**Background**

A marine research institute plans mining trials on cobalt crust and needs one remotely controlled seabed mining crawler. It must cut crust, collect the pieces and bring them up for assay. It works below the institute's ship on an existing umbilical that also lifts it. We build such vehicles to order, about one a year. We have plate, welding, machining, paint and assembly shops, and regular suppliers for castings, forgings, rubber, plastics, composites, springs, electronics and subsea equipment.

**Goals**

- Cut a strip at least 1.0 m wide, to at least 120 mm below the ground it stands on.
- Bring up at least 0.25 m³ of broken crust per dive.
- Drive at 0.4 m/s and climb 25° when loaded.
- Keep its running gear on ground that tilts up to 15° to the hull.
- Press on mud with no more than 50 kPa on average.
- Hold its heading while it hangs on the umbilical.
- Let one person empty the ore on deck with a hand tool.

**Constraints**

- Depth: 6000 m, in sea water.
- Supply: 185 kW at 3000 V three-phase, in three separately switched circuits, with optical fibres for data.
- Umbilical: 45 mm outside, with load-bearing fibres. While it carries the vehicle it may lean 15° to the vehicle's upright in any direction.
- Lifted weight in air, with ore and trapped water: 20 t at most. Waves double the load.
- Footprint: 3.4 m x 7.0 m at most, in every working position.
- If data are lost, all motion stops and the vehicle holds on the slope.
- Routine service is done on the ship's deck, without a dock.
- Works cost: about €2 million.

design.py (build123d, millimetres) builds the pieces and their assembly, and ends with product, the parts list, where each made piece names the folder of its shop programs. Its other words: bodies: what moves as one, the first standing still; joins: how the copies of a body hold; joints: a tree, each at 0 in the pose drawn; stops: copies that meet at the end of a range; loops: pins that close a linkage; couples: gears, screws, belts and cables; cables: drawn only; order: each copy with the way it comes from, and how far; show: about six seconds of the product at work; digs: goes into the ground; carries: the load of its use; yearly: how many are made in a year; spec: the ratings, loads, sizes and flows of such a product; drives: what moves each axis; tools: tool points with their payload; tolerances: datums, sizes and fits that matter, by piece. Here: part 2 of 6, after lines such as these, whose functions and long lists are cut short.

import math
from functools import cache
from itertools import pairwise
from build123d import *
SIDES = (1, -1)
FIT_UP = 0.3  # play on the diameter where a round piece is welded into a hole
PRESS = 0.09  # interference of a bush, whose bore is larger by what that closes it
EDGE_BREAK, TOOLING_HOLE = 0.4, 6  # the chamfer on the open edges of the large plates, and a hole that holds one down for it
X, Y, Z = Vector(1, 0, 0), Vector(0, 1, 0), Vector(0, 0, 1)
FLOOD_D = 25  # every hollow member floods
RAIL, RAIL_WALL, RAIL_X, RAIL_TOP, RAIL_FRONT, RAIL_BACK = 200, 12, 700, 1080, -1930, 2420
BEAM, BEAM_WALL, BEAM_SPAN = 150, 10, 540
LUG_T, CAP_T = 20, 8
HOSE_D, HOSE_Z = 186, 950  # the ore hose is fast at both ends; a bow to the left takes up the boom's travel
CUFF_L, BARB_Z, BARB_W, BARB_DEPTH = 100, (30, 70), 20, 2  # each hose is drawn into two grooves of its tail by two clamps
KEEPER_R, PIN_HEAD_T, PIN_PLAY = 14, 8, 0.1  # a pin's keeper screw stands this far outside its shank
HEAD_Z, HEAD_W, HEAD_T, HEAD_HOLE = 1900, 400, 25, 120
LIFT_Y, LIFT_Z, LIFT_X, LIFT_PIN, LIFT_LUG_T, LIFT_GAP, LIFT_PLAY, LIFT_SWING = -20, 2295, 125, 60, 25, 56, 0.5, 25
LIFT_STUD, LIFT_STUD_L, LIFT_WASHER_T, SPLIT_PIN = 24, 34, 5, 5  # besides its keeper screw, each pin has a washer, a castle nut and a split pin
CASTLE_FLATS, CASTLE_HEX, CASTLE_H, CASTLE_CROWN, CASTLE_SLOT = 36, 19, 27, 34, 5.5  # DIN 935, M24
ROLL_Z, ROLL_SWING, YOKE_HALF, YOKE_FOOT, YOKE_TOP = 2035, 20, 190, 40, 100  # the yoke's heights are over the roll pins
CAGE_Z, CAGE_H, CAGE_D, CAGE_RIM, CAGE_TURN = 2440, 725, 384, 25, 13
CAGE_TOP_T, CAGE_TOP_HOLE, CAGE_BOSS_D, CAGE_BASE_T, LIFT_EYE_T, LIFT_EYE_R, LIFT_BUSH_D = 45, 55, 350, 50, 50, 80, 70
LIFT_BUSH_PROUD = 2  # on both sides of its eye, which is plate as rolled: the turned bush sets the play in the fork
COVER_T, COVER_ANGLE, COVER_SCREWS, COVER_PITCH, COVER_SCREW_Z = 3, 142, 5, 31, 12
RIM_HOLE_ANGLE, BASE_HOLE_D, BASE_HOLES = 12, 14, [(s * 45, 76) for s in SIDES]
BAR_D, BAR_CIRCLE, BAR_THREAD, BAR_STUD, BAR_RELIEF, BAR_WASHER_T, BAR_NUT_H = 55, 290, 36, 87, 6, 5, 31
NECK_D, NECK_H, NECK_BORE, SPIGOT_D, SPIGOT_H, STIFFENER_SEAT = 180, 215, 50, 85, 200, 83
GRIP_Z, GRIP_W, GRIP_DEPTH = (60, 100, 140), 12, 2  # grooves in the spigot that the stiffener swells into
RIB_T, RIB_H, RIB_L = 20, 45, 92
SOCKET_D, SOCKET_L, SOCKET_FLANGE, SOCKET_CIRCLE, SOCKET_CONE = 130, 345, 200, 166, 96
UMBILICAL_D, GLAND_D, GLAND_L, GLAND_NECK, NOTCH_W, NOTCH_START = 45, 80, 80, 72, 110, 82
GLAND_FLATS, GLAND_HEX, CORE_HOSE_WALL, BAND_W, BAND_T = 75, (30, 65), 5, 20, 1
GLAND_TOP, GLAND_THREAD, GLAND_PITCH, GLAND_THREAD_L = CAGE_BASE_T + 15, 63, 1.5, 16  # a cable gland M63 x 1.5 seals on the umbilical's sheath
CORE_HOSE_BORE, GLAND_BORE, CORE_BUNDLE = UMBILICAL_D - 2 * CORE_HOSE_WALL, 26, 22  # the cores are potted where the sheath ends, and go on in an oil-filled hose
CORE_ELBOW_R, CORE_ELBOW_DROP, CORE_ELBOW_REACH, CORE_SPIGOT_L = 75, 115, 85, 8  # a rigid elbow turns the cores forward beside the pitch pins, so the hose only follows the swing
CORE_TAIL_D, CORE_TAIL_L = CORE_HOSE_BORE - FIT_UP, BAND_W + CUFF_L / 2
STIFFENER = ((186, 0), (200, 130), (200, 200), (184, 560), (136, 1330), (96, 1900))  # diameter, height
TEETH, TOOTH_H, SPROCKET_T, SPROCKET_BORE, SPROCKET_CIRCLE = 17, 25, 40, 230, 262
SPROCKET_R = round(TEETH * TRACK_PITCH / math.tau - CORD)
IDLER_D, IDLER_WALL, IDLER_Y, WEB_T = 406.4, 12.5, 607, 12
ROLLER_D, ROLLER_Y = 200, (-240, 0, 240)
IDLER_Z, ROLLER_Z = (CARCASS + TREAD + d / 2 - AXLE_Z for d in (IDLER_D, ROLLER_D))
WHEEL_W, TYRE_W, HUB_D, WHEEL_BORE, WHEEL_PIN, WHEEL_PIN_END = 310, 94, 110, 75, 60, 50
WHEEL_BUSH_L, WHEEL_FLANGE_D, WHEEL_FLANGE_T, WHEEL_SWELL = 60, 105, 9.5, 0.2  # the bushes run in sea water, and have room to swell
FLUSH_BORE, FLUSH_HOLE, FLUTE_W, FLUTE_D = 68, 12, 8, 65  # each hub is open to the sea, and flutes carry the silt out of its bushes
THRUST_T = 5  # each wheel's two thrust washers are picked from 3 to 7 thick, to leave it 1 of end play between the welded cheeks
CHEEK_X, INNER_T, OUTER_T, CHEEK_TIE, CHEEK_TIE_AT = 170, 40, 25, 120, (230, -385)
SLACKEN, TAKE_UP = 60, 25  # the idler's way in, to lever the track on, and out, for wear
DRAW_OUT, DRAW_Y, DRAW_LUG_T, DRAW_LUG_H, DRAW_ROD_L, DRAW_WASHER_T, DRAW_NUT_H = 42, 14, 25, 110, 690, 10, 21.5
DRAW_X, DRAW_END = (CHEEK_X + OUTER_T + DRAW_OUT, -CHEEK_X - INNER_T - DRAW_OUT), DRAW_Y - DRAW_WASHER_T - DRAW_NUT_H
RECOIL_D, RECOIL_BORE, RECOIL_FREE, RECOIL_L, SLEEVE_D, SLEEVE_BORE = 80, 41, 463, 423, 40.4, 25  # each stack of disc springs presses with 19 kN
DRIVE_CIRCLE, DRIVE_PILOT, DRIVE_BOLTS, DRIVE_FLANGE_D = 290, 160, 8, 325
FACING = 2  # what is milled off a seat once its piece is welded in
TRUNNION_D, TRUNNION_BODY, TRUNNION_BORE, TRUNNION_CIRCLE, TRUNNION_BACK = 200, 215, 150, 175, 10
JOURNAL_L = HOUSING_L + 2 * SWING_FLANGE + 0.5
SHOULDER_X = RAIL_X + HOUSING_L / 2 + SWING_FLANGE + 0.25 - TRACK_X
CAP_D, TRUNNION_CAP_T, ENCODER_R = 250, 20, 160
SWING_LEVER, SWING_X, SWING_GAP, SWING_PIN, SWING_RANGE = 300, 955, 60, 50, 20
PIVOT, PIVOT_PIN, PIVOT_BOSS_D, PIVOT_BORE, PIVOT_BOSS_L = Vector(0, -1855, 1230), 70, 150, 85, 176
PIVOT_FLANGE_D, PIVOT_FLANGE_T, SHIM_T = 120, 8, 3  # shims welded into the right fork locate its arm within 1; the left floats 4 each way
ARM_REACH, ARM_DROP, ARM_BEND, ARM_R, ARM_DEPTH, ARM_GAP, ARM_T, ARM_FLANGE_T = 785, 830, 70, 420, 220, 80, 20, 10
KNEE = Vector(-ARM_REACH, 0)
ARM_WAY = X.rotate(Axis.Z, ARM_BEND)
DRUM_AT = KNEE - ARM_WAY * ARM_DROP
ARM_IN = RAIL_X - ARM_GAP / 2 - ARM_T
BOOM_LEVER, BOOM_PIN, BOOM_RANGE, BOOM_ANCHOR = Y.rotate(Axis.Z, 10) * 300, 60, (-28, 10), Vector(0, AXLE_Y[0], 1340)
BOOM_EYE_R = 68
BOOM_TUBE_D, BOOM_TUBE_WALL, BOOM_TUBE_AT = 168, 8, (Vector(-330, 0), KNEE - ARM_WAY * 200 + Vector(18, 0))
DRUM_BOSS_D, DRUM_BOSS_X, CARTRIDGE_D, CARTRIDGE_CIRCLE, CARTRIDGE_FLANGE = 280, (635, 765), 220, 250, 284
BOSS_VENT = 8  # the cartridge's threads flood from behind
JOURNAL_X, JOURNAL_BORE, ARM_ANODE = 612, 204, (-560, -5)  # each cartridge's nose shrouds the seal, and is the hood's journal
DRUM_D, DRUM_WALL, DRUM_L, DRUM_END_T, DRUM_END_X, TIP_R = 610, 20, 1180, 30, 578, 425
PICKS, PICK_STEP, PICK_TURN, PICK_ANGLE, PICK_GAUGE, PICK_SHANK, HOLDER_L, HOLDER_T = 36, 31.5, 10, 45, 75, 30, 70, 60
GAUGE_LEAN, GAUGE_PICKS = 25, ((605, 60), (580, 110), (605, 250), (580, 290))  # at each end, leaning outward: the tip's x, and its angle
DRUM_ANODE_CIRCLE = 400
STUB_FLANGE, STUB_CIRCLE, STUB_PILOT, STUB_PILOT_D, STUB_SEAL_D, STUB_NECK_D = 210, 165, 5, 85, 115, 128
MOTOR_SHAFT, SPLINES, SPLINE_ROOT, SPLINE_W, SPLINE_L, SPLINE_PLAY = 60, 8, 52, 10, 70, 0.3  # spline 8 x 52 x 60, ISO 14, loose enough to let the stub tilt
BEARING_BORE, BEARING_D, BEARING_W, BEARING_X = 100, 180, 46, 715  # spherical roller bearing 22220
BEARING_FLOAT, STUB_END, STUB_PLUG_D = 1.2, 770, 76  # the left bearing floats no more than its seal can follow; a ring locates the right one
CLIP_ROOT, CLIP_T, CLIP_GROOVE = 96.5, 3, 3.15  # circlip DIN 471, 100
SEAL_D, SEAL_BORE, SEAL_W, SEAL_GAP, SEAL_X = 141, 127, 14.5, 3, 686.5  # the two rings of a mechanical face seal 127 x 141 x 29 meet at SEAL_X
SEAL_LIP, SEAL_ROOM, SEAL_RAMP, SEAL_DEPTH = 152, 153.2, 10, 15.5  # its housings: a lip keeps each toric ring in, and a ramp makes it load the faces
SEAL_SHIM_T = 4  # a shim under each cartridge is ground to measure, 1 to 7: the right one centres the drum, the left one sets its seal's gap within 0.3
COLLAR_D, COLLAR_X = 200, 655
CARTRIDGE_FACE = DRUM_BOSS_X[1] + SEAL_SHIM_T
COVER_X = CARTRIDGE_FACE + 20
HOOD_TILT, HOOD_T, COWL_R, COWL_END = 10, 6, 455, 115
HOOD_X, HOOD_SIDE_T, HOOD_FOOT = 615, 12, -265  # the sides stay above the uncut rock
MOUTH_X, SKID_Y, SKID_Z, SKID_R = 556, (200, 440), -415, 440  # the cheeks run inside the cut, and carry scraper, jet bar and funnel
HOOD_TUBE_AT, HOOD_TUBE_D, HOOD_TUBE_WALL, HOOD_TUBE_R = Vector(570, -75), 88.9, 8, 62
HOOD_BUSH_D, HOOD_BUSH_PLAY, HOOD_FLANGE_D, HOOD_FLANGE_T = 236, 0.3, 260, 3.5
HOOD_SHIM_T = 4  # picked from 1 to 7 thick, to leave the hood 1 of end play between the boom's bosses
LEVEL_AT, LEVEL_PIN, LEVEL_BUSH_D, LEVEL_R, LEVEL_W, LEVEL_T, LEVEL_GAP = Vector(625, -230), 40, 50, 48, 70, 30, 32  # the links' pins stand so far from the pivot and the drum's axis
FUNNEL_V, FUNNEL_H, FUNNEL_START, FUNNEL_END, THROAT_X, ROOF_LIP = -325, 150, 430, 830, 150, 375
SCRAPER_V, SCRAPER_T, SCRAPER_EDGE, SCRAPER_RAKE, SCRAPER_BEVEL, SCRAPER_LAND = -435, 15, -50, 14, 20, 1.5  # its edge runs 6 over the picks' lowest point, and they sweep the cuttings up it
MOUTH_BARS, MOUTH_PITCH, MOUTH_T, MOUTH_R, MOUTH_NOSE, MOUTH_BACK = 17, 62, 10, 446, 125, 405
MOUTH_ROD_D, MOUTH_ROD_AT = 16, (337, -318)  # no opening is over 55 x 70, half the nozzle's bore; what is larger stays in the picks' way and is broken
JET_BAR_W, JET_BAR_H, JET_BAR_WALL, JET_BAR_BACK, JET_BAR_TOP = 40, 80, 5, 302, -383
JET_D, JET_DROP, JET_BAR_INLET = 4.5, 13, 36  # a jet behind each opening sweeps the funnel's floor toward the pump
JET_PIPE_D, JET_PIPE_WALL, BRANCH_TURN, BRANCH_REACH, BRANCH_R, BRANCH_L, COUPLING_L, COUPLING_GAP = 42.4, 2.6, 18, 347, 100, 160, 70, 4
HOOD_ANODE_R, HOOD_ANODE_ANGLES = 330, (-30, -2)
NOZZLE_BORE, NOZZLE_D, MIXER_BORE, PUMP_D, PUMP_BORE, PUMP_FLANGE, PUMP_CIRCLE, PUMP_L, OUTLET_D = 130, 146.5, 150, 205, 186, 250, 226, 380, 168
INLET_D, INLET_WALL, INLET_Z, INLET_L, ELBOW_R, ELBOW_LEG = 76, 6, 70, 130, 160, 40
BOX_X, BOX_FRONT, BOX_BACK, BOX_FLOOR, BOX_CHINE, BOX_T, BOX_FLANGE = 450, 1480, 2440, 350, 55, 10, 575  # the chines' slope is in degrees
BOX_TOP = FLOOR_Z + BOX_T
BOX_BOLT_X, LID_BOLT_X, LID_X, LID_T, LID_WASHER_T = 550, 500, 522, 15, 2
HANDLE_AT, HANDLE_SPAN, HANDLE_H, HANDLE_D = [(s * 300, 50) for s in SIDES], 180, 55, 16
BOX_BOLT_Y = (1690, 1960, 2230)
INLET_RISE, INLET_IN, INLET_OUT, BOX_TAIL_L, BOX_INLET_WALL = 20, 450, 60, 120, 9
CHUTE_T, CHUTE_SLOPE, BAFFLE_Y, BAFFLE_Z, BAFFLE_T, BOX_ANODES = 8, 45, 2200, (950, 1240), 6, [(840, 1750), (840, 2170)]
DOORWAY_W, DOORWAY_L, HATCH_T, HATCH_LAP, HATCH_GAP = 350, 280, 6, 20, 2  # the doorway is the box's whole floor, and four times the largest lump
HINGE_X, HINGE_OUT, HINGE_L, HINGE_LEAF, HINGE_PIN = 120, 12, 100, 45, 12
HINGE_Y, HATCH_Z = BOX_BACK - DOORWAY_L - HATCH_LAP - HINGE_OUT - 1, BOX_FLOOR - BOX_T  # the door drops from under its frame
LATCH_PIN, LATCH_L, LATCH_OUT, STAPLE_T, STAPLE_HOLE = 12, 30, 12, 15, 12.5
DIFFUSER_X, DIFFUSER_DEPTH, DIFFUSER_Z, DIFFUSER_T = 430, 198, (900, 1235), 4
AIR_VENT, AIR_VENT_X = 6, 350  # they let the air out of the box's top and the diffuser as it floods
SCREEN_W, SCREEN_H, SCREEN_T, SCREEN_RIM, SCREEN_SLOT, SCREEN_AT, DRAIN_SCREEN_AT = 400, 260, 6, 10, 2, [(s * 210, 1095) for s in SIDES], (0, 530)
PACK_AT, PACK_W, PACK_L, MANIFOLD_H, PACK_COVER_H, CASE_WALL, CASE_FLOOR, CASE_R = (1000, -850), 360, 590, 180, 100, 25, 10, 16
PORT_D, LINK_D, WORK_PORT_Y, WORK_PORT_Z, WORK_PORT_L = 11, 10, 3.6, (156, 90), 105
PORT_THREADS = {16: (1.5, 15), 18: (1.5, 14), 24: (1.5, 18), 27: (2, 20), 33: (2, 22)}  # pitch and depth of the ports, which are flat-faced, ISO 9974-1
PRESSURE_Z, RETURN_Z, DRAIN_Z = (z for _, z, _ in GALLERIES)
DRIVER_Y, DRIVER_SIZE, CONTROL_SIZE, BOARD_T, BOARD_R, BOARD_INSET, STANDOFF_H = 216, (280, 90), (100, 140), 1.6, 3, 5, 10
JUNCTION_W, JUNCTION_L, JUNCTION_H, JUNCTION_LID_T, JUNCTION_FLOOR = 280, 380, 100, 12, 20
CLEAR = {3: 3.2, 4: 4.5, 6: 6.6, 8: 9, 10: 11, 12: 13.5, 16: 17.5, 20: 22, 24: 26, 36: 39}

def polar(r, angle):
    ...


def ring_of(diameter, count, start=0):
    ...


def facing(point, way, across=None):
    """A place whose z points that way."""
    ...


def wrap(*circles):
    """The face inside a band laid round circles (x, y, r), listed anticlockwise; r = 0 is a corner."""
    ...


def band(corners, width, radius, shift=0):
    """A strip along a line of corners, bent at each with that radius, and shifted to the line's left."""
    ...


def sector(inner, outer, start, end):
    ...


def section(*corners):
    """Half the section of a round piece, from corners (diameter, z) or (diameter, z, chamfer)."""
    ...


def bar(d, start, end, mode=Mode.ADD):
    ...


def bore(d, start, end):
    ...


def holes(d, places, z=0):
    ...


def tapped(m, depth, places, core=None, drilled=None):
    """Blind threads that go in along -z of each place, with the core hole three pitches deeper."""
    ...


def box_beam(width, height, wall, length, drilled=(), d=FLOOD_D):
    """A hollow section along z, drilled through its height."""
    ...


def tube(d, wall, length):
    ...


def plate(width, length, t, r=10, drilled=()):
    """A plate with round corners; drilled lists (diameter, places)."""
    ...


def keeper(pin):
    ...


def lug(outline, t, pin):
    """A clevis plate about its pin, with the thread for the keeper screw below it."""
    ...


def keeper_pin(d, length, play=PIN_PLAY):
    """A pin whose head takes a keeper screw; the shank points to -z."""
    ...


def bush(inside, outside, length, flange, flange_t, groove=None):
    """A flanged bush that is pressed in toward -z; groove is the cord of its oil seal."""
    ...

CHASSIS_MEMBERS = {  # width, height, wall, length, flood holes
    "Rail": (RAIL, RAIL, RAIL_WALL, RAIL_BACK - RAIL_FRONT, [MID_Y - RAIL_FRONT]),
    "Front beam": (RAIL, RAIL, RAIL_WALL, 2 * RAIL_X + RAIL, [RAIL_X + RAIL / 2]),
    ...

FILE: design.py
def mirrored(half):
    """A polygon from the corners of its +x half."""
    return Face(Wire.make_polygon([(x, y) for x, y in half] + [(-x, y) for x, y in half[::-1]]))


def make_tower_lug():
    """Its shoulders stop the yoke at each end of the roll."""
    inner, outer = (Vector(x, YOKE_FOOT).rotate(Axis.Z, -ROLL_SWING) for x in (50, YOKE_HALF))
    with BuildSketch() as outline:
        add(mirrored([(outer.X, HEAD_Z + HEAD_T - ROLL_Z), (outer.X, outer.Y), (inner.X, inner.Y)]))
        Circle(LIFT_EYE_R - 5)
    return lug(outline.sketch, LIFT_LUG_T, LIFT_PIN)


def make_yoke_plate():
    with BuildPart() as part:
        extrude(wrap((0, 0, LIFT_EYE_R), (YOKE_HALF, YOKE_FOOT - 10, 0), (YOKE_HALF, YOKE_TOP, 0), (-YOKE_HALF, YOKE_TOP, 0), (-YOKE_HALF, YOKE_FOOT - 10, 0)), LIFT_EYE_T, Z)
        holes(LIFT_BUSH_D, [(0, 0)])
    return part.part


def make_yoke_lug():
    """It is slotted over both yoke plates. Its shoulders stop the cage's base at each end of the swing."""
    foot, top = (ROLL_Z + z - LIFT_Z for z in (YOKE_FOOT, YOKE_TOP))
    inner, outer = (Vector(x, CAGE_Z - LIFT_Z).rotate(Axis.Z, -LIFT_SWING) for x in (40, 100))
    with BuildSketch() as outline:
        add(mirrored([(YOKE_HALF, foot), (YOKE_HALF, top), (outer.X, outer.Y), (inner.X, inner.Y)]))
        with Locations(*[(s * LIFT_X, foot) for s in SIDES]):
            Rectangle(LIFT_EYE_T + FIT_UP, 2 * (top - foot), mode=Mode.SUBTRACT)
    return lug(outline.sketch, LIFT_LUG_T, LIFT_PIN)


# ---------------------------------------------------------------- umbilical termination

BAR_AT = ring_of(BAR_CIRCLE, 4, 45)
SOCKET_BOLTS = ring_of(SOCKET_CIRCLE, 4)
COVER_ANGLES = [COVER_PITCH * (k - COVER_SCREWS // 2) for k in range(COVER_SCREWS)]
BAR_L = CAGE_H - CAGE_TOP_T - CAGE_BASE_T


def cage_plate(t, centre, screw_z, angles):
    with BuildPart() as part:
        bar(CAGE_D, 0, t)
        holes(centre, [(0, 0)])
        tapped(6, 14, [facing(polar(CAGE_D / 2, half + angle) + Z * screw_z, polar(1, half + angle)) for half in (0, 180) for angle in angles])
    return part.part


def make_cage_base():
    with BuildPart() as part:
        add(cage_plate(CAGE_BASE_T, GLAND_NECK + FIT_UP, COVER_SCREW_Z, COVER_ANGLES))
        with BuildSketch():
            with Locations((0, -NOTCH_START)):
                RectangleRounded(NOTCH_W, CAGE_D, 20, align=(Align.CENTER, Align.MAX))
        extrude(amount=CAGE_BASE_T, mode=Mode.SUBTRACT)
        holes(BAR_THREAD, BAR_AT)
        holes(BASE_HOLE_D, [Vector(at).rotate(Axis.Z, -CAGE_TURN) for at in BASE_HOLES])
    return part.part


def make_cage_top():
    """Inside its rim it is thicker underneath, where the socket pushes and the bars pull."""
    with BuildPart() as part:
        add(cage_plate(CAGE_TOP_T, CAGE_TOP_HOLE, CAGE_TOP_T - COVER_SCREW_Z, COVER_ANGLES + [90 + s * RIM_HOLE_ANGLE for s in SIDES]))
        add(tube(CAGE_D, (CAGE_D - CAGE_BOSS_D) / 2, CAGE_TOP_T - CAGE_RIM), mode=Mode.SUBTRACT)
        holes(CLEAR[BAR_THREAD], BAR_AT)
        tapped(12, 20, [facing(at, -Z) for at in SOCKET_BOLTS])
    return part.part


def make_cage_lug():
    top = CAGE_Z - LIFT_Z
    with BuildPart() as part:
        extrude(wrap((0, 0, LIFT_EYE_R), (LIFT_EYE_R - 10, top, 0), (10 - LIFT_EYE_R, top, 0)), LIFT_EYE_T, Z)
        holes(LIFT_BUSH_D, [(0, 0)])
    return part.part


def make_lift_bush():
    length = LIFT_EYE_T + 2 * LIFT_BUSH_PROUD
    with BuildPart() as part:
        revolve(section((LIFT_PIN, 0, 1), (LIFT_BUSH_D + PRESS, 0, 1), (LIFT_BUSH_D + PRESS, length, 1), (LIFT_PIN, length, 1)), Axis.Z)
    return part.part


def make_cage_bar():
    relief = BAR_THREAD - 5
    with BuildPart() as part:
        revolve(section((0, 1 - CAGE_BASE_T), (BAR_THREAD, 1 - CAGE_BASE_T, 2), (BAR_THREAD, -BAR_RELIEF), (relief, -BAR_RELIEF), (relief, 0), (BAR_D, 0, 1), (BAR_D, BAR_L, 1),
                        (relief, BAR_L), (relief, BAR_L + BAR_RELIEF), (BAR_THREAD, BAR_L + BAR_RELIEF), (BAR_THREAD, BAR_L + BAR_STUD, 2), (0, BAR_L + BAR_STUD)), Axis.Z)
    return part.part


def make_cage_cover():
    with BuildPart() as part:
        extrude(sector(CAGE_D / 2, CAGE_D / 2 + COVER_T, -COVER_ANGLE / 2, COVER_ANGLE / 2), CAGE_H, Z)
        with Locations(*[facing(polar(CAGE_D / 2, angle) + Z * z, polar(1, angle)) for angle in COVER_ANGLES for z in (COVER_SCREW_Z, CAGE_H - COVER_SCREW_Z)]):
            bore(7, -1, COVER_T + 1)
    return part.part


def make_neck():
    top = NECK_H + SPIGOT_H
    with BuildPart() as part:
        revolve(section((NECK_BORE, 0, 2), (NECK_D, 0), (NECK_D, NECK_H, 1), (SPIGOT_D, NECK_H, 3), (SPIGOT_D, top, 4), (NECK_BORE, top, 4)), Axis.Z)
        with Locations(*[(0, 0, NECK_H + z) for z in GRIP_Z]):
            add(tube(SPIGOT_D + 2, GRIP_DEPTH + 1, GRIP_W), mode=Mode.SUBTRACT)
    return part.part


def make_neck_rib():
    with BuildPart() as part:
        with BuildSketch():
            Polygon((0, 0), (RIB_L, 0), (RIB_L, RIB_H - 20), (RIB_L - 25, RIB_H), (0, RIB_H), align=None)
        extrude(amount=RIB_T)
    return part.part


def make_potting_socket():
    """The umbilical's fibres are spread and potted in its cone."""
    with BuildPart() as part:
        revolve(section((NECK_BORE, 0, 2), (NECK_BORE, -130), (SOCKET_CONE, -SOCKET_L), (SOCKET_D, -SOCKET_L, 2), (SOCKET_D, -20), (SOCKET_FLANGE, -20, 1), (SOCKET_FLANGE, 0, 1)), Axis.Z)
        holes(CLEAR[12], SOCKET_BOLTS)
    return part.part


GLAND_ROUND = math.ceil(GLAND_FLATS / math.cos(math.pi / 6))


def gland_blank():
    (start, end), core, thread = GLAND_HEX, GLAND_THREAD - GLAND_PITCH, GLAND_TOP - GLAND_THREAD_L
    with BuildPart() as part:
        revolve(section((GLAND_THREAD, GLAND_TOP), (GLAND_THREAD, thread), (core, thread), (core, thread - 8), (NECK_BORE, thread - 8, 1), (NECK_BORE, -start), (GLAND_BORE, -start - 12),
                        (GLAND_BORE, -GLAND_L, 2), (CORE_TAIL_D, -GLAND_L, 1), (CORE_TAIL_D, -end), (GLAND_ROUND, -end, 2), (GLAND_ROUND, -start - 1), (GLAND_D, -start - 1), (GLAND_D, 0),
                        (GLAND_NECK, 0), (GLAND_NECK, GLAND_TOP, 1)), Axis.Z)
    return part.part


def gland_hexagon():
    return Face(Wire.make_polygon(ring_of(GLAND_FLATS / math.cos(math.pi / 6), 6)))


def make_gland():
    with BuildPart() as part:
        add(gland_blank())
        with BuildSketch(Plane.XY.offset(-GLAND_HEX[0])):
            Circle(GLAND_ROUND)
            add(gland_hexagon(), mode=Mode.SUBTRACT)
        extrude(amount=-GLAND_L, mode=Mode.SUBTRACT)
    return part.part


def make_core_elbow():
    return elbow(UMBILICAL_D, CORE_HOSE_WALL, CORE_ELBOW_DROP, CORE_ELBOW_REACH, CORE_ELBOW_R)


def make_core_hose_tail():
    """Its foot is welded into the elbow, and the clamp draws the hose into its groove."""
    with BuildPart() as part:
        revolve(section((GLAND_BORE, -CORE_SPIGOT_L, 2), (CORE_TAIL_D, -CORE_SPIGOT_L, 1), (CORE_TAIL_D, CORE_TAIL_L, 2), (GLAND_BORE, CORE_TAIL_L, 1)), Axis.Z)
        with Locations((0, 0, CORE_TAIL_L - BARB_Z[0] - BARB_W / 2)):
            add(tube(CORE_TAIL_D + 2, BARB_DEPTH / 2 + 1, BARB_W), mode=Mode.SUBTRACT)
    return part.part


def make_bend_stiffener():
    with BuildPart() as part:
        revolve(section(*STIFFENER, (NECK_BORE, STIFFENER[-1][1]), (NECK_BORE, SPIGOT_H + 0.3 * (STIFFENER_SEAT - NECK_BORE)), (STIFFENER_SEAT, SPIGOT_H), (STIFFENER_SEAT, 0)), Axis.Z)
    return part.part


# ---------------------------------------------------------------- track unit

TRUNNION_L = JOURNAL_L - SHOULDER_X - CHEEK_X - TRUNNION_BACK  # it ends short of the cheek's face, for the weld
TRUNNION_BOLTS = ring_of(TRUNNION_CIRCLE, 6)
DRIVE_AT, SPROCKET_AT = (ring_of(circle, DRIVE_BOLTS, 180 / DRIVE_BOLTS) for circle in (DRIVE_CIRCLE, SPROCKET_CIRCLE))
FIXED_AXLES = [(-IDLER_Y, IDLER_Z)] + [(y, ROLLER_Z) for y in ROLLER_Y]
CHEEK_ANODE = (-400, -450)


def cheek(t, crown, pin):
    with BuildPart() as part:
        with BuildSketch():
            add(wrap((-IDLER_Y, IDLER_Z, 85), (ROLLER_Y[0] - 60, ROLLER_Z, 55), (ROLLER_Y[-1] + 60, ROLLER_Z, 55), (IDLER_Y + 50, IDLER_Z, 85), *crown))
            with Locations((IDLER_Y + (TAKE_UP - SLACKEN) / 2, IDLER_Z)):
                SlotCenterToCenter(SLACKEN + TAKE_UP, WHEEL_PIN + 1, mode=Mode.SUBTRACT)
        extrude(amount=t)
        holes(pin, FIXED_AXLES)
    return part.part


def make_inner_cheek():
    with BuildPart() as part:
        add(cheek(INNER_T, [(0, 0, DRIVE_CIRCLE / 2 + 30)], WHEEL_PIN_END))
        holes(TRUNNION_BODY + FIT_UP, [(0, 0)])
        holes(CLEAR[16], DRIVE_AT)
        holes(110, [(s * 400, -410) for s in SIDES] + [(0, -320)])
        bore(DRIVE_FLANGE_D + 5, INNER_T - FACING, INNER_T)
    return part.part


def make_outer_cheek():
    with BuildPart() as part:
        add(cheek(OUTER_T, [(s * (CHEEK_TIE_AT[0] + 30), CHEEK_TIE_AT[1] + 25, 60) for s in SIDES], WHEEL_PIN))
        holes(12, [CHEEK_ANODE])
        holes(TOOLING_HOLE, [(-CHEEK_ANODE[0], CHEEK_ANODE[1])])
    return part.part


def make_cheek_tie():
    return box_beam(*CHASSIS_MEMBERS["Cheek tie"])


def make_recoil_stop():
    """Sketched about the draw rod; it stands on the cheek at -x."""
    with BuildPart() as part:
        extrude(wrap((0, 0, DRAW_OUT), (-DRAW_OUT, DRAW_LUG_H / 2, 0), (-DRAW_OUT, -DRAW_LUG_H / 2, 0)), DRAW_LUG_T, Z)
    return part.part


def make_draw_lug():
    with BuildPart() as part:
        add(make_recoil_stop())
        holes(RECOIL_BORE, [(0, 0)])
    return part.part

def make_recoil_sleeve():
    """It guides the discs, slides in the lug, and its length sets their preload."""
    return tube(SLEEVE_D, (SLEEVE_D - SLEEVE_BORE) / 2, DRAW_LUG_T + RECOIL_L)


def make_trunnion():
    """z runs outward from its inner end."""
    with BuildPart() as part:
        revolve(section((TRUNNION_BORE, 0, 2), (TRUNNION_D - 0.15, 0, 2), (TRUNNION_D - 0.15, JOURNAL_L), (TRUNNION_BODY, JOURNAL_L), (TRUNNION_BODY, TRUNNION_L, 1),
                        (DRIVE_PILOT, TRUNNION_L, 1), (DRIVE_PILOT, TRUNNION_L - 20), (TRUNNION_BORE, TRUNNION_L - 23)), Axis.Z)
        tapped(12, 24, [facing(at, -Z) for at in TRUNNION_BOLTS])
    return part.part


def make_trunnion_cap():
    with BuildPart() as part:
        revolve(section((130, 0, 2), (CAP_D, 0, 1), (CAP_D, TRUNNION_CAP_T, 2), (130, TRUNNION_CAP_T, 5)), Axis.Z)
        holes(CLEAR[12], TRUNNION_BOLTS)
    return part.part


def make_swing_lever():
    """Sketched about its pin; the two plain holes let a driver reach the drive's upper screws."""
    with BuildPart() as part:
        add(lug(wrap((0, 0, 52), (0, -SWING_LEVER, TRUNNION_BODY / 2 + 22)), LUG_T, SWING_PIN))
        holes(TRUNNION_BODY + FIT_UP, [(0, -SWING_LEVER)])
        holes(32, [at - Y * SWING_LEVER for at in DRIVE_AT[1:3]])
    return part.part


def make_sprocket():
    with BuildPart() as part:
        with BuildSketch():
            Circle(SPROCKET_R)
            with PolarLocations(SPROCKET_R, TEETH, 90):
                Polygon((-5, -21), (TOOTH_H, -8), (TOOTH_H, 8), (-5, 21), align=None)
        extrude(amount=SPROCKET_T)
        holes(SPROCKET_BORE, [(0, 0)])
        holes(CLEAR[16], SPROCKET_AT)
    return part.part


BUSH_SEAT_L = WHEEL_BUSH_L + 2


def hub(*outside):
    """A wheel's body, with a seat for a bush at each end and flood holes between them."""
    with BuildPart() as part:
        revolve(section((FLUSH_BORE, BUSH_SEAT_L), (WHEEL_BORE, BUSH_SEAT_L), (WHEEL_BORE, 0, 1), *outside, (WHEEL_BORE, WHEEL_W, 1), (WHEEL_BORE, WHEEL_W - BUSH_SEAT_L),
                        (FLUSH_BORE, WHEEL_W - BUSH_SEAT_L)), Axis.Z)
        holes(FLUSH_HOLE, [facing((0, 0, WHEEL_W / 2), X)])
    return part.part


def make_road_wheel():
    """Its waist clears the track's guide horns."""
    return hub((ROLLER_D, 0, 4), (ROLLER_D, TYRE_W, 4), (HUB_D, TYRE_W), (HUB_D, WHEEL_W - TYRE_W), (ROLLER_D, WHEEL_W - TYRE_W, 4), (ROLLER_D, WHEEL_W, 4))


def make_idler_hub():
    return hub((HUB_D, 0, 2), (HUB_D, WHEEL_W, 2))


def make_idler_web():
    with BuildPart() as part:
        bar(IDLER_D - 2 * IDLER_WALL - FIT_UP, 0, WEB_T)
        holes(HUB_D + FIT_UP, [(0, 0)])
        holes(80, ring_of(250, 6))
    return part.part


def make_idler_tyre():
    return tube(IDLER_D, IDLER_WALL, TYRE_W)


def flutes():
    with BuildSketch() as sketch:
        for turn in (0, 90):
            SlotOverall(FLUTE_D, FLUTE_W, rotation=turn)
    return sketch.sketch


def make_wheel_bush():
    with BuildPart() as part:
        add(bush(WHEEL_PIN + WHEEL_SWELL, WHEEL_BORE, WHEEL_BUSH_L, WHEEL_FLANGE_D, WHEEL_FLANGE_T))
        extrude(flutes(), WHEEL_BUSH_L, Z, both=True, mode=Mode.SUBTRACT)
    return part.part


def make_thrust_washer():
    return tube(WHEEL_FLANGE_D, (WHEEL_FLANGE_D - WHEEL_PIN - 0.5) / 2, THRUST_T)


def make_wheel_axle():
    """z runs outward from the shoulder that its end screw draws against the inner cheek."""
    length, end = 2 * CHEEK_X + OUTER_T + 2, 2 - INNER_T
    with BuildPart() as part:
        revolve(section((0, end), (WHEEL_PIN_END - PIN_PLAY, end, 1.5), (WHEEL_PIN_END - PIN_PLAY, 0), (WHEEL_PIN - PIN_PLAY, 0, 1), (WHEEL_PIN - PIN_PLAY, length, 2), (0, length)), Axis.Z)
        tapped(16, 32, [facing((0, 0, end), -Z)])
    return part.part


def make_axle_washer():
    return tube(70, (70 - CLEAR[16]) / 2, CAP_T)


def make_tension_axle():
    start, end = DRAW_X[1] - 25, DRAW_X[0] + 25
    with BuildPart() as part:
        revolve(section((0, start), (WHEEL_PIN - PIN_PLAY, start, 2), (WHEEL_PIN - PIN_PLAY, end, 2), (0, end)), Axis.Z)
        holes(24, [facing((0, 0, x), X) for x in DRAW_X])
    return part.part


def make_swing_pin():
    return keeper_pin(SWING_PIN, SWING_GAP + 2 * LUG_T + 3)


def make_boom_pin():
    return keeper_pin(BOOM_PIN, ARM_GAP + 2 * LUG_T + 3)


def make_pivot_pin():
    return keeper_pin(PIVOT_PIN, RAIL + 2 * LUG_T + 3)


def make_link_pin():
    return keeper_pin(LEVEL_PIN, LEVEL_GAP + 2 * LUG_T + 3)


LIFT_PIN_L = LIFT_GAP + 2 * LIFT_LUG_T + 3
SPLIT_PIN_Z = -LIFT_PIN_L - LIFT_WASHER_T - CASTLE_HEX - CASTLE_SLOT / 2


def make_lift_pin():
    relief, start, end = LIFT_STUD - 4.4, -LIFT_PIN_L - LIFT_WASHER_T + 0.2, -LIFT_PIN_L - LIFT_STUD_L
    with BuildPart() as part:
        add(keeper_pin(LIFT_PIN, LIFT_PIN_L, LIFT_PLAY))
        revolve(section((0, end), (LIFT_STUD, end, 2), (LIFT_STUD, start), (relief, start), (relief, -LIFT_PIN_L), (0, -LIFT_PIN_L)), Axis.Z)
        holes(SPLIT_PIN, [facing((0, 0, SPLIT_PIN_Z), X)])
    return part.part


# ---------------------------------------------------------------- boom and cutter

CARTRIDGE_BOLTS, STUB_BOLTS = ring_of(CARTRIDGE_CIRCLE, 6), ring_of(STUB_CIRCLE, 6, 30)
STUB_X, DRUM_ANODES = DRUM_END_X - STUB_PILOT, ring_of(DRUM_ANODE_CIRCLE, 4, 45)


def make_boom_cheek():
    half, neck = ARM_DEPTH / 2, DRUM_AT + ARM_WAY * 450
    with BuildPart() as part:
        with BuildSketch():
            add(band([(0, 0), KNEE, DRUM_AT], ARM_DEPTH, ARM_R))
            add(wrap((0, 0, half), (BOOM_LEVER.X, BOOM_LEVER.Y, BOOM_EYE_R), (-280, 0, half)))
            add(wrap((DRUM_AT.X, DRUM_AT.Y, DRUM_BOSS_D / 2 + 25), (neck.X, neck.Y, half - 5)))
        extrude(amount=ARM_T)
        holes(PIVOT_BOSS_D + FIT_UP, [(0, 0)])
        holes(DRUM_BOSS_D + FIT_UP, [DRUM_AT])
        holes(BOOM_PIN, [BOOM_LEVER])
        holes(10, [BOOM_LEVER - Y * keeper(BOOM_PIN)])
        holes(12, [ARM_ANODE])
    return part.part


def boom_flange(side):
    with BuildPart() as part:
        extrude(band([(0, 0), KNEE, DRUM_AT + ARM_WAY * 130], ARM_FLANGE_T, ARM_R, side * (ARM_DEPTH / 2 - 1.5 * ARM_FLANGE_T)), ARM_GAP, Z)
    return part.part


def make_upper_flange():
    return boom_flange(-1)


def make_lower_flange():
    return boom_flange(1)


def make_boom_tube():
    with BuildPart() as part:
        add(tube(BOOM_TUBE_D, BOOM_TUBE_WALL, 2 * ARM_IN))
        holes(FLOOD_D, [facing((0, 0, ARM_IN), Y)])
    return part.part


def make_pivot_boss():
    with BuildPart() as part:
        revolve(section((PIVOT_BORE, 0, 1), (PIVOT_BOSS_D, 0, 2), (PIVOT_BOSS_D, PIVOT_BOSS_L, 2), (PIVOT_BORE, PIVOT_BOSS_L, 1)), Axis.Z)
    return part.part


def make_pivot_bush():
    return bush(PIVOT_PIN, PIVOT_BORE, 60, PIVOT_FLANGE_D, PIVOT_FLANGE_T)


def make_pivot_shim():
    return tube(PIVOT_FLANGE_D, (PIVOT_FLANGE_D - PIVOT_PIN - 1) / 2, SHIM_T)


def drum_boss_blank(stock):
    length = DRUM_BOSS_X[1] - DRUM_BOSS_X[0]
    with BuildPart() as part:
        revolve(section((CARTRIDGE_D, 0, 1), (DRUM_BOSS_D, 0, 1), (DRUM_BOSS_D, length + stock, 1 + stock), (CARTRIDGE_D, length + stock, 1 + stock)), Axis.Z)
    return part.part


def make_drum_boss():
    with BuildPart() as part:
        add(drum_boss_blank(0))
        tapped(16, 36, [at + Z * (DRUM_BOSS_X[1] - DRUM_BOSS_X[0]) for at in CARTRIDGE_BOLTS])
        holes(BOSS_VENT, CARTRIDGE_BOLTS)
    return part.part


def make_seal_shim():
    with BuildPart() as part:
        add(tube(DRUM_BOSS_D, (DRUM_BOSS_D - CARTRIDGE_D - 1) / 2, SEAL_SHIM_T))
        holes(CLEAR[16], CARTRIDGE_BOLTS)
    return part.part


def seal_housing(way):
    """Its corners from the mouth to the floor, which lies that way from the seal's faces."""
    floor = SEAL_ROOM - 2 * (SEAL_DEPTH - 5.5) * math.tan(math.radians(SEAL_RAMP))
    corners = ((SEAL_LIP, 0, 0.5), (SEAL_LIP, 1.5), (SEAL_ROOM, 2.1), (SEAL_ROOM, 5.5), (floor, SEAL_DEPTH))
    return [(d, SEAL_X + way * (SEAL_GAP / 2 + depth), *chamfer) for d, depth, *chamfer in corners]


def make_bearing_cartridge():
    """Cartridge, cover and stub shaft are drawn with z measured from the drum's middle."""
    housing, fit, shoulder = seal_housing(1), CARTRIDGE_D - 0.08, BEARING_X - BEARING_FLOAT
    with BuildPart() as part:
        revolve(section((JOURNAL_BORE, housing[0][1]), (JOURNAL_BORE, JOURNAL_X, 1), (fit, JOURNAL_X, 2), (fit, CARTRIDGE_FACE), (CARTRIDGE_FLANGE, CARTRIDGE_FACE), (CARTRIDGE_FLANGE, COVER_X, 1),
                        (BEARING_D, COVER_X, 2), (BEARING_D, shoulder), (160, shoulder), (160, shoulder - 3), (STUB_SEAL_D + 6, shoulder - 3), (STUB_SEAL_D + 6, housing[-1][1]), *housing[::-1]), Axis.Z)
        holes(CLEAR[16], CARTRIDGE_BOLTS, COVER_X)
    return part.part


def make_seal_collar():
    housing = seal_housing(-1)
    with BuildPart() as part:
        revolve(section((STUB_SEAL_D, COLLAR_X, 1), (COLLAR_D, COLLAR_X, 2), (COLLAR_D, housing[0][1], 1), *housing, (STUB_SEAL_D, housing[-1][1])), Axis.Z)
    return part.part


def make_locating_ring():
    return tube(BEARING_D - 0.5, 10, BEARING_FLOAT - 0.2)


COVER_SEAL_X, COVER_FLANGE_T, COVER_PORT = COVER_X - 11, 25, (0, 60)


def cover_section(play, *inside):
    spigot, root, foot = BEARING_D - 0.08, BEARING_D - 6.6, BEARING_X + BEARING_W + play
    return section((160, foot), (spigot, foot, 1), (spigot, COVER_SEAL_X - 2.5), (root, COVER_SEAL_X - 2.5), (root, COVER_SEAL_X + 2.5), (spigot, COVER_SEAL_X + 2.5),
                   (spigot, COVER_X), (CARTRIDGE_FLANGE, COVER_X), (CARTRIDGE_FLANGE, COVER_X + COVER_FLANGE_T, 2), *inside, (160, COVER_X - 10))


def make_bearing_cover():
    with BuildPart() as part:
        revolve(cover_section(BEARING_FLOAT, (0, COVER_X + COVER_FLANGE_T), (0, COVER_X - 10)), Axis.Z)
        holes(CLEAR[16], CARTRIDGE_BOLTS, COVER_X)
        tapped(16, 15, [(*COVER_PORT, COVER_X + COVER_FLANGE_T)], 14.5, 40)
    return part.part


def spline(play=0):
    """The teeth, as bars across the axis."""
    with BuildSketch() as sketch:
        for k in range(SPLINES // 2):
            Rectangle(MOTOR_SHAFT - 2 * play, SPLINE_W - play, rotation=360 * k / SPLINES)
    return sketch.sketch


def make_stub_shaft():
    seat, land, groove = BEARING_BORE + 0.02, STUB_SEAL_D + 0.07, BEARING_X + BEARING_W
    with BuildPart() as part:
        revolve(section((SPLINE_ROOT, STUB_X, 1), (STUB_PILOT_D - 0.08, STUB_X, 1), (STUB_PILOT_D - 0.08, DRUM_END_X), (STUB_FLANGE, DRUM_END_X, 1), (STUB_FLANGE, STUB_X + 25, 1),
                        (STUB_NECK_D, STUB_X + 25), (STUB_NECK_D, COLLAR_X), (land, COLLAR_X), (land, BEARING_X, 2), (seat, BEARING_X), (seat, groove), (CLIP_ROOT, groove),
                        (CLIP_ROOT, groove + CLIP_GROOVE), (seat, groove + CLIP_GROOVE), (seat, STUB_END, 1), (SPLINE_ROOT, STUB_END, 1)), Axis.Z)
        holes(CLEAR[20], STUB_BOLTS, STUB_X)
        extrude(spline(), STUB_END, Z, mode=Mode.SUBTRACT)
    return part.part


def make_stub_plug():
    """Welded over the stub's bore, it shuts the bearing's oil off from the flooded drum."""
    with BuildPart() as part:
        bar(STUB_PLUG_D, 0, CAP_T)
    return part.part


def make_drum_shell():
    return tube(DRUM_D, DRUM_WALL, DRUM_L)


def make_drum_end():
    with BuildPart() as part:
        bar(DRUM_D - 2 * DRUM_WALL - FIT_UP, 0, DRUM_END_T)
        holes(STUB_PILOT_D, [(0, 0)])
        holes(20, STUB_BOLTS)
        holes(70, ring_of(420, 4))
        holes(8, DRUM_ANODES)
        bore(STUB_FLANGE + 6, DRUM_END_T - FACING, DRUM_END_T)
    return part.part


PICK_WAY = Y.rotate(Axis.Z, PICK_ANGLE)
PICK_SEAT = Y * TIP_R - PICK_WAY * PICK_GAUGE


def pick_lean(side):
    """Turns a pick about its tip toward that end of the drum."""
    return Pos(0, TIP_R) * Rot(side * GAUGE_LEAN, side * GAUGE_LEAN, 0) * Pos(0, -TIP_R)


def make_pick_holder(side=0):
    """Sketched about the drum's axis; its foot is ground to fit the shell."""
    across, back = Z.cross(PICK_WAY), PICK_SEAT - PICK_WAY * HOLDER_L
    outline = Face(Wire.make_polygon([PICK_SEAT + across * 32, PICK_SEAT + across * 170 - PICK_WAY * 20, back + across * 150, back - across * 32, PICK_SEAT - across * 32]))
    with BuildPart() as part:
        extrude(pick_lean(side) * outline, HOLDER_T / 2, both=True)
        bore(DRUM_D, -DRUM_L, DRUM_L)
        with Locations(pick_lean(side) * facing(PICK_SEAT, PICK_WAY)):
            bore(PICK_SHANK, -HOLDER_L, 0)
    return part.part


# ---------------------------------------------------------------- hood, jet pump and ore box

FUNNEL_TOP, FUNNEL_FLOOR = FUNNEL_V + FUNNEL_H / 2, FUNNEL_V - FUNNEL_H / 2
JET_BAR_AT = Vector(0, JET_BAR_BACK - JET_BAR_W / 2, JET_BAR_TOP - JET_BAR_H / 2)
JET_PIPE_AT = Vector(0, JET_BAR_BACK, FUNNEL_V) + (-X).rotate(Axis.Y, -BRANCH_TURN) * BRANCH_REACH
RAKE = math.radians(SCRAPER_RAKE)
SCRAPER_BACK = (JET_BAR_BACK - JET_BAR_W + (SCRAPER_V - SCRAPER_T) * math.sin(RAKE)) / math.cos(RAKE)  # it butts on the jet bar
COWL_START = HOOD_TILT + math.degrees(math.asin((FUNNEL_TOP + HOOD_T) / (COWL_R + HOOD_T)))
PUMP_START, STUB_START = FUNNEL_END + HOOD_T / 2 + 20, PUMP_BORE / 2 - 7
HOOD_ANODES = [polar(HOOD_ANODE_R, angle) for angle in HOOD_ANODE_ANGLES]
PUMP_BOLTS, ELBOW_WAY = ring_of(PUMP_CIRCLE, 5, 57), polar(1, BRANCH_TURN)
ELBOW_L = ELBOW_LEG + ELBOW_R


def barbs(d, mouth):
    """The grooves in a hose's tail, whose mouth is at that z."""
    with Locations(*[(0, 0, mouth - z - BARB_W / 2) for z in BARB_Z]):
        add(tube(d + 2, BARB_DEPTH + 1, BARB_W), mode=Mode.SUBTRACT)


def hose_tail(d, wall, length):
    with BuildPart() as part:
        revolve(section((d - 2 * wall, 0, 1), (d, 0, 1), (d, length, 3), (d - 2 * wall, length, 1)), Axis.Z)
        barbs(d, length)
    return part.part


def make_hood_side():
    hub = HOOD_FLANGE_D / 2 + 35
    with BuildPart() as part:
        with BuildSketch():
            add(sector(hub - 10, COWL_R + 20, COWL_START - 10, COWL_END + 2))
            add(wrap((0, 0, hub), (150, HOOD_FOOT + 20, 20), (450, HOOD_FOOT + 20, 20), (HOOD_TUBE_AT.X, HOOD_TUBE_AT.Y, HOOD_TUBE_R + 10), (400, 200, 20)))
        extrude(amount=HOOD_SIDE_T)
        holes(HOOD_BUSH_D, [(0, 0)])
        holes(HOOD_TUBE_D + FIT_UP, [HOOD_TUBE_AT])
        holes(12, HOOD_ANODES)
    return part.part


def make_hood_bush():
    return bush(CARTRIDGE_D + HOOD_BUSH_PLAY, HOOD_BUSH_D, HOOD_SIDE_T, HOOD_FLANGE_D, HOOD_FLANGE_T)


def make_hood_shim():
    return tube(HOOD_FLANGE_D, (HOOD_FLANGE_D - CARTRIDGE_D - 1) / 2, HOOD_SHIM_T)


def make_hood_cheek():
    """Sketched about the link's pin. It clears the picks, and lies against the cowl's back."""
    corners = [(y, SKID_Z, 0) for y in SKID_Y] + [(LEVEL_AT.X, LEVEL_AT.Y, LEVEL_R), (HOOD_TUBE_AT.X, HOOD_TUBE_AT.Y, HOOD_TUBE_R + 10), (SKID_R, 120, 0), (SKID_Y[0], 120, 0)]
    with BuildSketch() as outline:
        with Locations(-LEVEL_AT):
            add(wrap(*corners))
            Circle(SKID_R, mode=Mode.SUBTRACT)
            add(sector(SKID_R - 10, COWL_R + HOOD_T, COWL_START, COWL_END), mode=Mode.SUBTRACT)
        with Locations(HOOD_TUBE_AT - LEVEL_AT):
            Circle((HOOD_TUBE_D + FIT_UP) / 2, mode=Mode.SUBTRACT)
    return lug(outline.sketch, LUG_T, LEVEL_PIN)


def make_hood_lug():
    at = HOOD_TUBE_AT - LEVEL_AT
    with BuildPart() as part:
        extrude(wrap((0, 0, LEVEL_R), (at.X, at.Y, HOOD_TUBE_R)), LUG_T, Z)
        holes(LEVEL_PIN, [(0, 0)])
        holes(HOOD_TUBE_D + FIT_UP, [at])
    return part.part


def make_hood_tube():
    """Its ends are open to the sea."""
    return tube(HOOD_TUBE_D, HOOD_TUBE_WALL, 2 * (HOOD_X + HOOD_SIDE_T) - HOOD_SIDE_T)


def make_link_anchor():
    top = RAIL_TOP - PIVOT.Z - LEVEL_AT.Y
    return lug(wrap((0, 0, LEVEL_R), (BEAM / 2 - 10, top, 0), (10 - BEAM / 2, top, 0)), LUG_T, LEVEL_PIN)


def make_hood_link():
    """Sketched from its pin on the chassis."""
    eyes = [(0, 0), (DRUM_AT.length, 0)]
    with BuildPart() as part:
        with BuildSketch():
            Rectangle(DRUM_AT.length, LEVEL_W, align=(Align.MIN, Align.CENTER))
            with Locations(*eyes):
                Circle(LEVEL_R)
        extrude(amount=LEVEL_T)
        holes(LEVEL_BUSH_D, eyes)
    return part.part


def make_link_bush():
    free, tight = LEVEL_PIN + 3 * PRESS, LEVEL_BUSH_D + PRESS
    with BuildPart() as part:
        revolve(section((free, 0, 1), (tight, 0, 1), (tight, LEVEL_T, 1), (free, LEVEL_T, 1)), Axis.Z)
    return part.part


def make_cowl():
    with BuildPart() as part:
        extrude(sector(COWL_R, COWL_R + HOOD_T, COWL_START, COWL_END), 2 * HOOD_X, Z)
    return part.part


def funnel_plate(lip):
    with BuildPart() as part:
        extrude(mirrored([(MOUTH_X, lip), (MOUTH_X, FUNNEL_START + 10), (THROAT_X + 14, FUNNEL_END + HOOD_T / 2)]), HOOD_T, Z)
    return part.part


def make_funnel_roof():
    return funnel_plate(ROOF_LIP)


def make_funnel_floor():
    return funnel_plate(JET_BAR_BACK)


def make_funnel_wall():
    x = MOUTH_X - HOOD_T / 2 * math.cos(math.atan2(MOUTH_X - THROAT_X, FUNNEL_END - FUNNEL_START)) - 0.05
    with BuildPart() as part:
        extrude(band([(-x, FUNNEL_START), (-THROAT_X, FUNNEL_END), (THROAT_X, FUNNEL_END), (x, FUNNEL_START)], HOOD_T, 2.5 * HOOD_T), FUNNEL_H, Z)
        holes(NOZZLE_BORE, [facing((0, FUNNEL_END, FUNNEL_H / 2), Y)])
    return part.part


def make_scraper():
    """Its edge lies at y = 0, and is bevelled underneath."""
    length, low = SCRAPER_BACK - SCRAPER_EDGE, SCRAPER_T - SCRAPER_LAND
    with BuildPart() as part:
        with BuildSketch(Plane.YZ):
            Polygon((0, SCRAPER_T), (0, low), (low / math.tan(math.radians(SCRAPER_BEVEL)), 0), (length, 0), (length, SCRAPER_T), align=None)
        extrude(amount=MOUTH_X, both=True)
    return part.part


def make_mouth_bar():
    """Sketched about the drum's axis. It lies on the scraper, the jet bar and the floor, and carries the roof."""
    nose, heel = (Vector(y, SCRAPER_V).rotate(Axis.Z, SCRAPER_RAKE) for y in (MOUTH_NOSE, (JET_BAR_TOP - SCRAPER_V * math.cos(RAKE)) / math.sin(RAKE)))
    with BuildPart() as part:
        with BuildSketch():
            Polygon(nose, heel, (JET_BAR_BACK, JET_BAR_TOP), (JET_BAR_BACK, FUNNEL_FLOOR), (MOUTH_BACK, FUNNEL_FLOOR), (MOUTH_BACK, FUNNEL_TOP), (nose.X, FUNNEL_TOP), align=None)
            Circle(MOUTH_R, mode=Mode.SUBTRACT)
        extrude(amount=MOUTH_T)
        holes(MOUTH_ROD_D + FIT_UP, [MOUTH_ROD_AT])
    return part.part


def make_mouth_rod():
    with BuildPart() as part:
        bar(MOUTH_ROD_D, 0, 2 * MOUTH_X)
    return part.part


def make_jet_bar():
    """Its jets and its inlet are in the +x wall, and the cheeks shut its ends."""
    jets = [(JET_D, JET_BAR_H / 2 - JET_DROP, MOUTH_PITCH * (k - MOUTH_BARS / 2)) for k in range(MOUTH_BARS + 1)]
    with BuildPart() as part:
        add(box_beam(JET_BAR_W, JET_BAR_H, JET_BAR_WALL, 2 * MOUTH_X))
        for d, y, z in jets + [(JET_BAR_INLET, JET_PIPE_AT.Z - JET_BAR_AT.Z, JET_PIPE_AT.X)]:
            with Locations(facing((0, y, MOUTH_X + z), X)):
                bore(d, 0, JET_BAR_W)
    return part.part


def make_jet_pipe():
    return tube(JET_PIPE_D, JET_PIPE_WALL, PUMP_START + INLET_Z - BRANCH_L - COUPLING_GAP - JET_BAR_BACK)


def make_jet_nozzle():
    with BuildPart() as part:
        revolve(section((NOZZLE_BORE, 0, 3), (PUMP_FLANGE, 0, 1), (PUMP_FLANGE, 20, 1), (PUMP_BORE - 0.1, 20), (PUMP_BORE - 0.1, 28, 1), (NOZZLE_D, 28), (NOZZLE_D, 205, 1), (NOZZLE_BORE, 205, 3)), Axis.Z)
        holes(10, PUMP_BOLTS)
    return part.part


def make_jet_pump_body():
    with BuildPart() as part:
        revolve(section((PUMP_BORE, 0, 1), (PUMP_FLANGE, 0, 1), (PUMP_FLANGE, 16, 1), (PUMP_D, 16), (PUMP_D, 130), (OUTLET_D, 200), (OUTLET_D, PUMP_L, 3), (MIXER_BORE, PUMP_L, 2),
                        (MIXER_BORE, 175), (PUMP_BORE, 115)), Axis.Z)
        holes(CLEAR[10], PUMP_BOLTS)
        for d, way in ((INLET_D, ELBOW_WAY), (JET_PIPE_D, -X)):
            with Locations(facing((0, 0, INLET_Z), way)):
                bore(d + FIT_UP, 0, PUMP_D)
    return part.part


def make_pump_inlet():
    return hose_tail(INLET_D, INLET_WALL, INLET_L)


def elbow(d, wall, reach, length, radius):
    """It starts along z, and turns toward +x."""
    with BuildPart() as part:
        with BuildLine() as path:
            FilletPolyline((0, 0, 0), (0, 0, reach), (length, 0, reach), radius=radius)
        with BuildSketch():
            Circle(d / 2)
            Circle(d / 2 - wall, mode=Mode.SUBTRACT)
        sweep(path=path.wire())
    return part.part


def make_pump_branch():
    return elbow(JET_PIPE_D, JET_PIPE_WALL, BRANCH_REACH - STUB_START, BRANCH_L, BRANCH_R)


def make_pump_elbow():
    return elbow(INLET_D, INLET_WALL, ELBOW_L, ELBOW_L, ELBOW_R)


BOX_L, BOX_MID = BOX_BACK - BOX_FRONT, (BOX_FRONT + BOX_BACK) / 2
HANDLE_BOLTS = [(x, y + s * HANDLE_SPAN / 2) for x, y in HANDLE_AT for s in SIDES]


CHINE_WAY = polar(1, BOX_CHINE)
CHINE_FOOT = Vector(DOORWAY_W / 2 + BOX_T / 2 * CHINE_WAY.Y, BOX_FLOOR + BOX_T / 2 * CHINE_WAY.X)
CHINE_TOP = CHINE_FOOT + CHINE_WAY * (BOX_X - CHINE_FOOT.X) / CHINE_WAY.X
HATCH_W, HATCH_L, LATCH_Z = DOORWAY_W + 2 * HATCH_LAP, DOORWAY_L + HATCH_LAP - HATCH_GAP, HATCH_Z - HATCH_T - LATCH_OUT
BOX_INLET = facing((0, BOX_FRONT - BOX_T / 2, HOSE_Z), (-Y).rotate(Axis.X, INLET_RISE), X)  # z runs out of the box
CHUTE = Pos(0, BOX_BACK - DOORWAY_L - CHUTE_T * math.sin(math.radians(CHUTE_SLOPE)), BOX_FLOOR) * Rot(0, 0, 180) * Rot(CHUTE_SLOPE, 0, 0)

def make_hopper_half():
    """Sketched in x and z."""
    top = BOX_TOP - BOX_T / 2
    with BuildPart() as part:
        extrude(band([CHINE_FOOT, CHINE_TOP, (BOX_X, top), (BOX_FLANGE, top)], BOX_T, 2.5 * BOX_T), BOX_L, Z)
        for d, x in ((CLEAR[12], BOX_BOLT_X), (8, LID_BOLT_X)):
            with Locations(*[facing((x, top, y - BOX_FRONT), Y) for y in BOX_BOLT_Y]):
                bore(d, -BOX_T, BOX_T)
        holes(12, [facing((BOX_X, z, y - BOX_FRONT), X) for z, y in BOX_ANODES])
    return part.part


def box_end(foot):
    x, corners = BOX_X + 14, ((CHINE_FOOT.X + 10, foot + 10, 10), (BOX_X + 4, CHINE_TOP.Y, 10))
    return wrap(*corners, (x, BOX_TOP, 0), (-x, BOX_TOP, 0), *[(-a, b, r) for a, b, r in corners[::-1]])


def make_box_front():
    """The two small holes let the air out from under the chute."""
    with BuildPart() as part:
        with BuildSketch():
            add(box_end(BOX_FLOOR - BOX_T))
            with Locations((0, HOSE_Z)):
                SlotCenterToCenter(15, OUTLET_D + FIT_UP, rotation=90, mode=Mode.SUBTRACT)
        extrude(amount=BOX_T)
        holes(FLOOD_D, [(s * 250, HOSE_Z + 20) for s in SIDES])
    return part.part


def screen_window():
    with BuildSketch() as sketch:
        RectangleRounded(SCREEN_W - 2 * SCREEN_RIM, SCREEN_H - 2 * SCREEN_RIM, 10)
    return sketch.sketch


def make_box_screen():
    """The box drains through its lowest window, and its foot is tapped for the door's pin."""
    with BuildPart() as part:
        with BuildSketch():
            add(box_end(LATCH_Z - 20))
            with Locations(*SCREEN_AT, DRAIN_SCREEN_AT):
                add(screen_window(), mode=Mode.SUBTRACT)
        extrude(amount=BOX_T)
        holes(LATCH_PIN, [(0, LATCH_Z)])
        holes(AIR_VENT, [(s * AIR_VENT_X, BOX_TOP - 25) for s in SIDES])
    return part.part


def make_door_frame():
    """Sketched from the box's rear wall, which is the doorway's fourth side."""
    x, front = HATCH_W / 2 + 5, HINGE_Y - HINGE_LEAF - 10 - BOX_BACK
    with BuildPart() as part:
        with BuildSketch():
            add(wrap((x, 0, 0), (-x, 0, 0), (10 - x, front + 10, 10), (x - 10, front + 10, 10)))
            RectangleRounded(DOORWAY_W, 2 * DOORWAY_L, 5, mode=Mode.SUBTRACT)
        extrude(amount=BOX_T)
    return part.part


def make_box_hatch():
    return plate(HATCH_W, HATCH_L, HATCH_T, 5)


def make_door_staple():
    """It stands on its edge at y = 0."""
    with BuildPart() as part:
        extrude(wrap((25, 0, 0), (15, LATCH_OUT + 6, 10), (-15, LATCH_OUT + 6, 10), (-25, 0, 0)), STAPLE_T, Z)
        holes(STAPLE_HOLE, [(0, LATCH_OUT)])
    return part.part


def make_box_chute():
    """Sketched up the slope from its lower edge; its sides follow the hopper's chines, and the inlet passes through its top."""
    slope, side, spread = math.radians(CHUTE_SLOPE), BOX_X - (BOX_T + FIT_UP) / 2, CHINE_WAY.X / CHINE_WAY.Y
    foot = (DOORWAY_W - FIT_UP) / 2 - BOX_T * CHINE_WAY.X * spread
    knee, length = (side - foot) / spread, (CHUTE.position.Y - BOX_FRONT) / math.cos(slope)
    edge = [(foot, 0), (side - 4, (knee - 4 / spread) / math.sin(slope)), (side, (knee + 7) / math.sin(slope)), (side, length)]
    inlet = (CHUTE.inverse() * BOX_INLET).z_axis
    with BuildPart() as part:
        with BuildSketch():
            add(mirrored(edge))
            with Locations((0, (inlet.position + inlet.direction * (CHUTE_T / 2 - inlet.position.Z) / inlet.direction.Z).Y)):
                SlotCenterToCenter(22, OUTLET_D + FIT_UP, rotation=90, mode=Mode.SUBTRACT)
        extrude(amount=CHUTE_T)
    return part.part


def make_box_baffle():
    """The ore strikes its middle and drops; the water goes on through its windows."""
    width, height = 2 * BOX_X - BOX_T - FIT_UP, BAFFLE_Z[1] - BAFFLE_Z[0]
    with BuildPart() as part:
        with BuildSketch():
            RectangleRounded(width, height, 10)
            with Locations(*[(s * (width / 2 - 130), 0) for s in SIDES]):
                RectangleRounded(200, height - 80, 20, mode=Mode.SUBTRACT)
        extrude(amount=BAFFLE_T)
    return part.part


def make_box_inlet():
    return tube(OUTLET_D, BOX_INLET_WALL, INLET_IN + INLET_OUT)


def make_box_hose_tail():
    return hose_tail(OUTLET_D, BOX_INLET_WALL, BOX_TAIL_L)


def make_diffuser_duct():
    with BuildPart() as part:
        extrude(band([(-DIFFUSER_X, 0), (-DIFFUSER_X, DIFFUSER_DEPTH), (DIFFUSER_X, DIFFUSER_DEPTH), (DIFFUSER_X, 0)], DIFFUSER_T, 2.5 * DIFFUSER_T), DIFFUSER_Z[1] - DIFFUSER_Z[0], Z)
    return part.part


def make_diffuser_roof():
    x, y = DIFFUSER_X + DIFFUSER_T, DIFFUSER_DEPTH + DIFFUSER_T
    with BuildPart() as part:
        extrude(wrap((x, 0, 0), (x - 14, y - 14, 14), (14 - x, y - 14, 14), (-x, 0, 0)), DIFFUSER_T, Z)
        holes(AIR_VENT, [(s * AIR_VENT_X, y / 2) for s in SIDES])
    return part.part


def make_diffuser_vane():
    return plate(300, DIFFUSER_DEPTH - DIFFUSER_T / 2, DIFFUSER_T, 2)


def make_box_lid():
    return plate(2 * LID_X, BOX_L + 2 * BOX_T, LID_T, 20, [(CLEAR[8], [(s * LID_BOLT_X, y - BOX_MID) for s in SIDES for y in BOX_BOLT_Y] + HANDLE_BOLTS)])


# ---------------------------------------------------------------- valve packs, junction boxes and bottle

PORT_FLOORS = {"P": PRESSURE_Z, "T": RETURN_Z - 9, "A": WORK_PORT_Z[0] - 3, "B": WORK_PORT_Z[1] - 3}
PACK_ANODE, JUNCTION_ANODE = facing((PACK_W / 2, 0, MANIFOLD_H / 2), X), facing((-60, -JUNCTION_L / 2, JUNCTION_H / 2), -Y)


def board_holes(size):
    columns = (-1, 0, 1) if size == DRIVER_SIZE else SIDES
    return [(a * (size[0] / 2 - BOARD_INSET), b * (size[1] / 2 - BOARD_INSET)) for a in columns for b in SIDES]


def port_core(m):
    return m - PORT_THREADS[m][0]
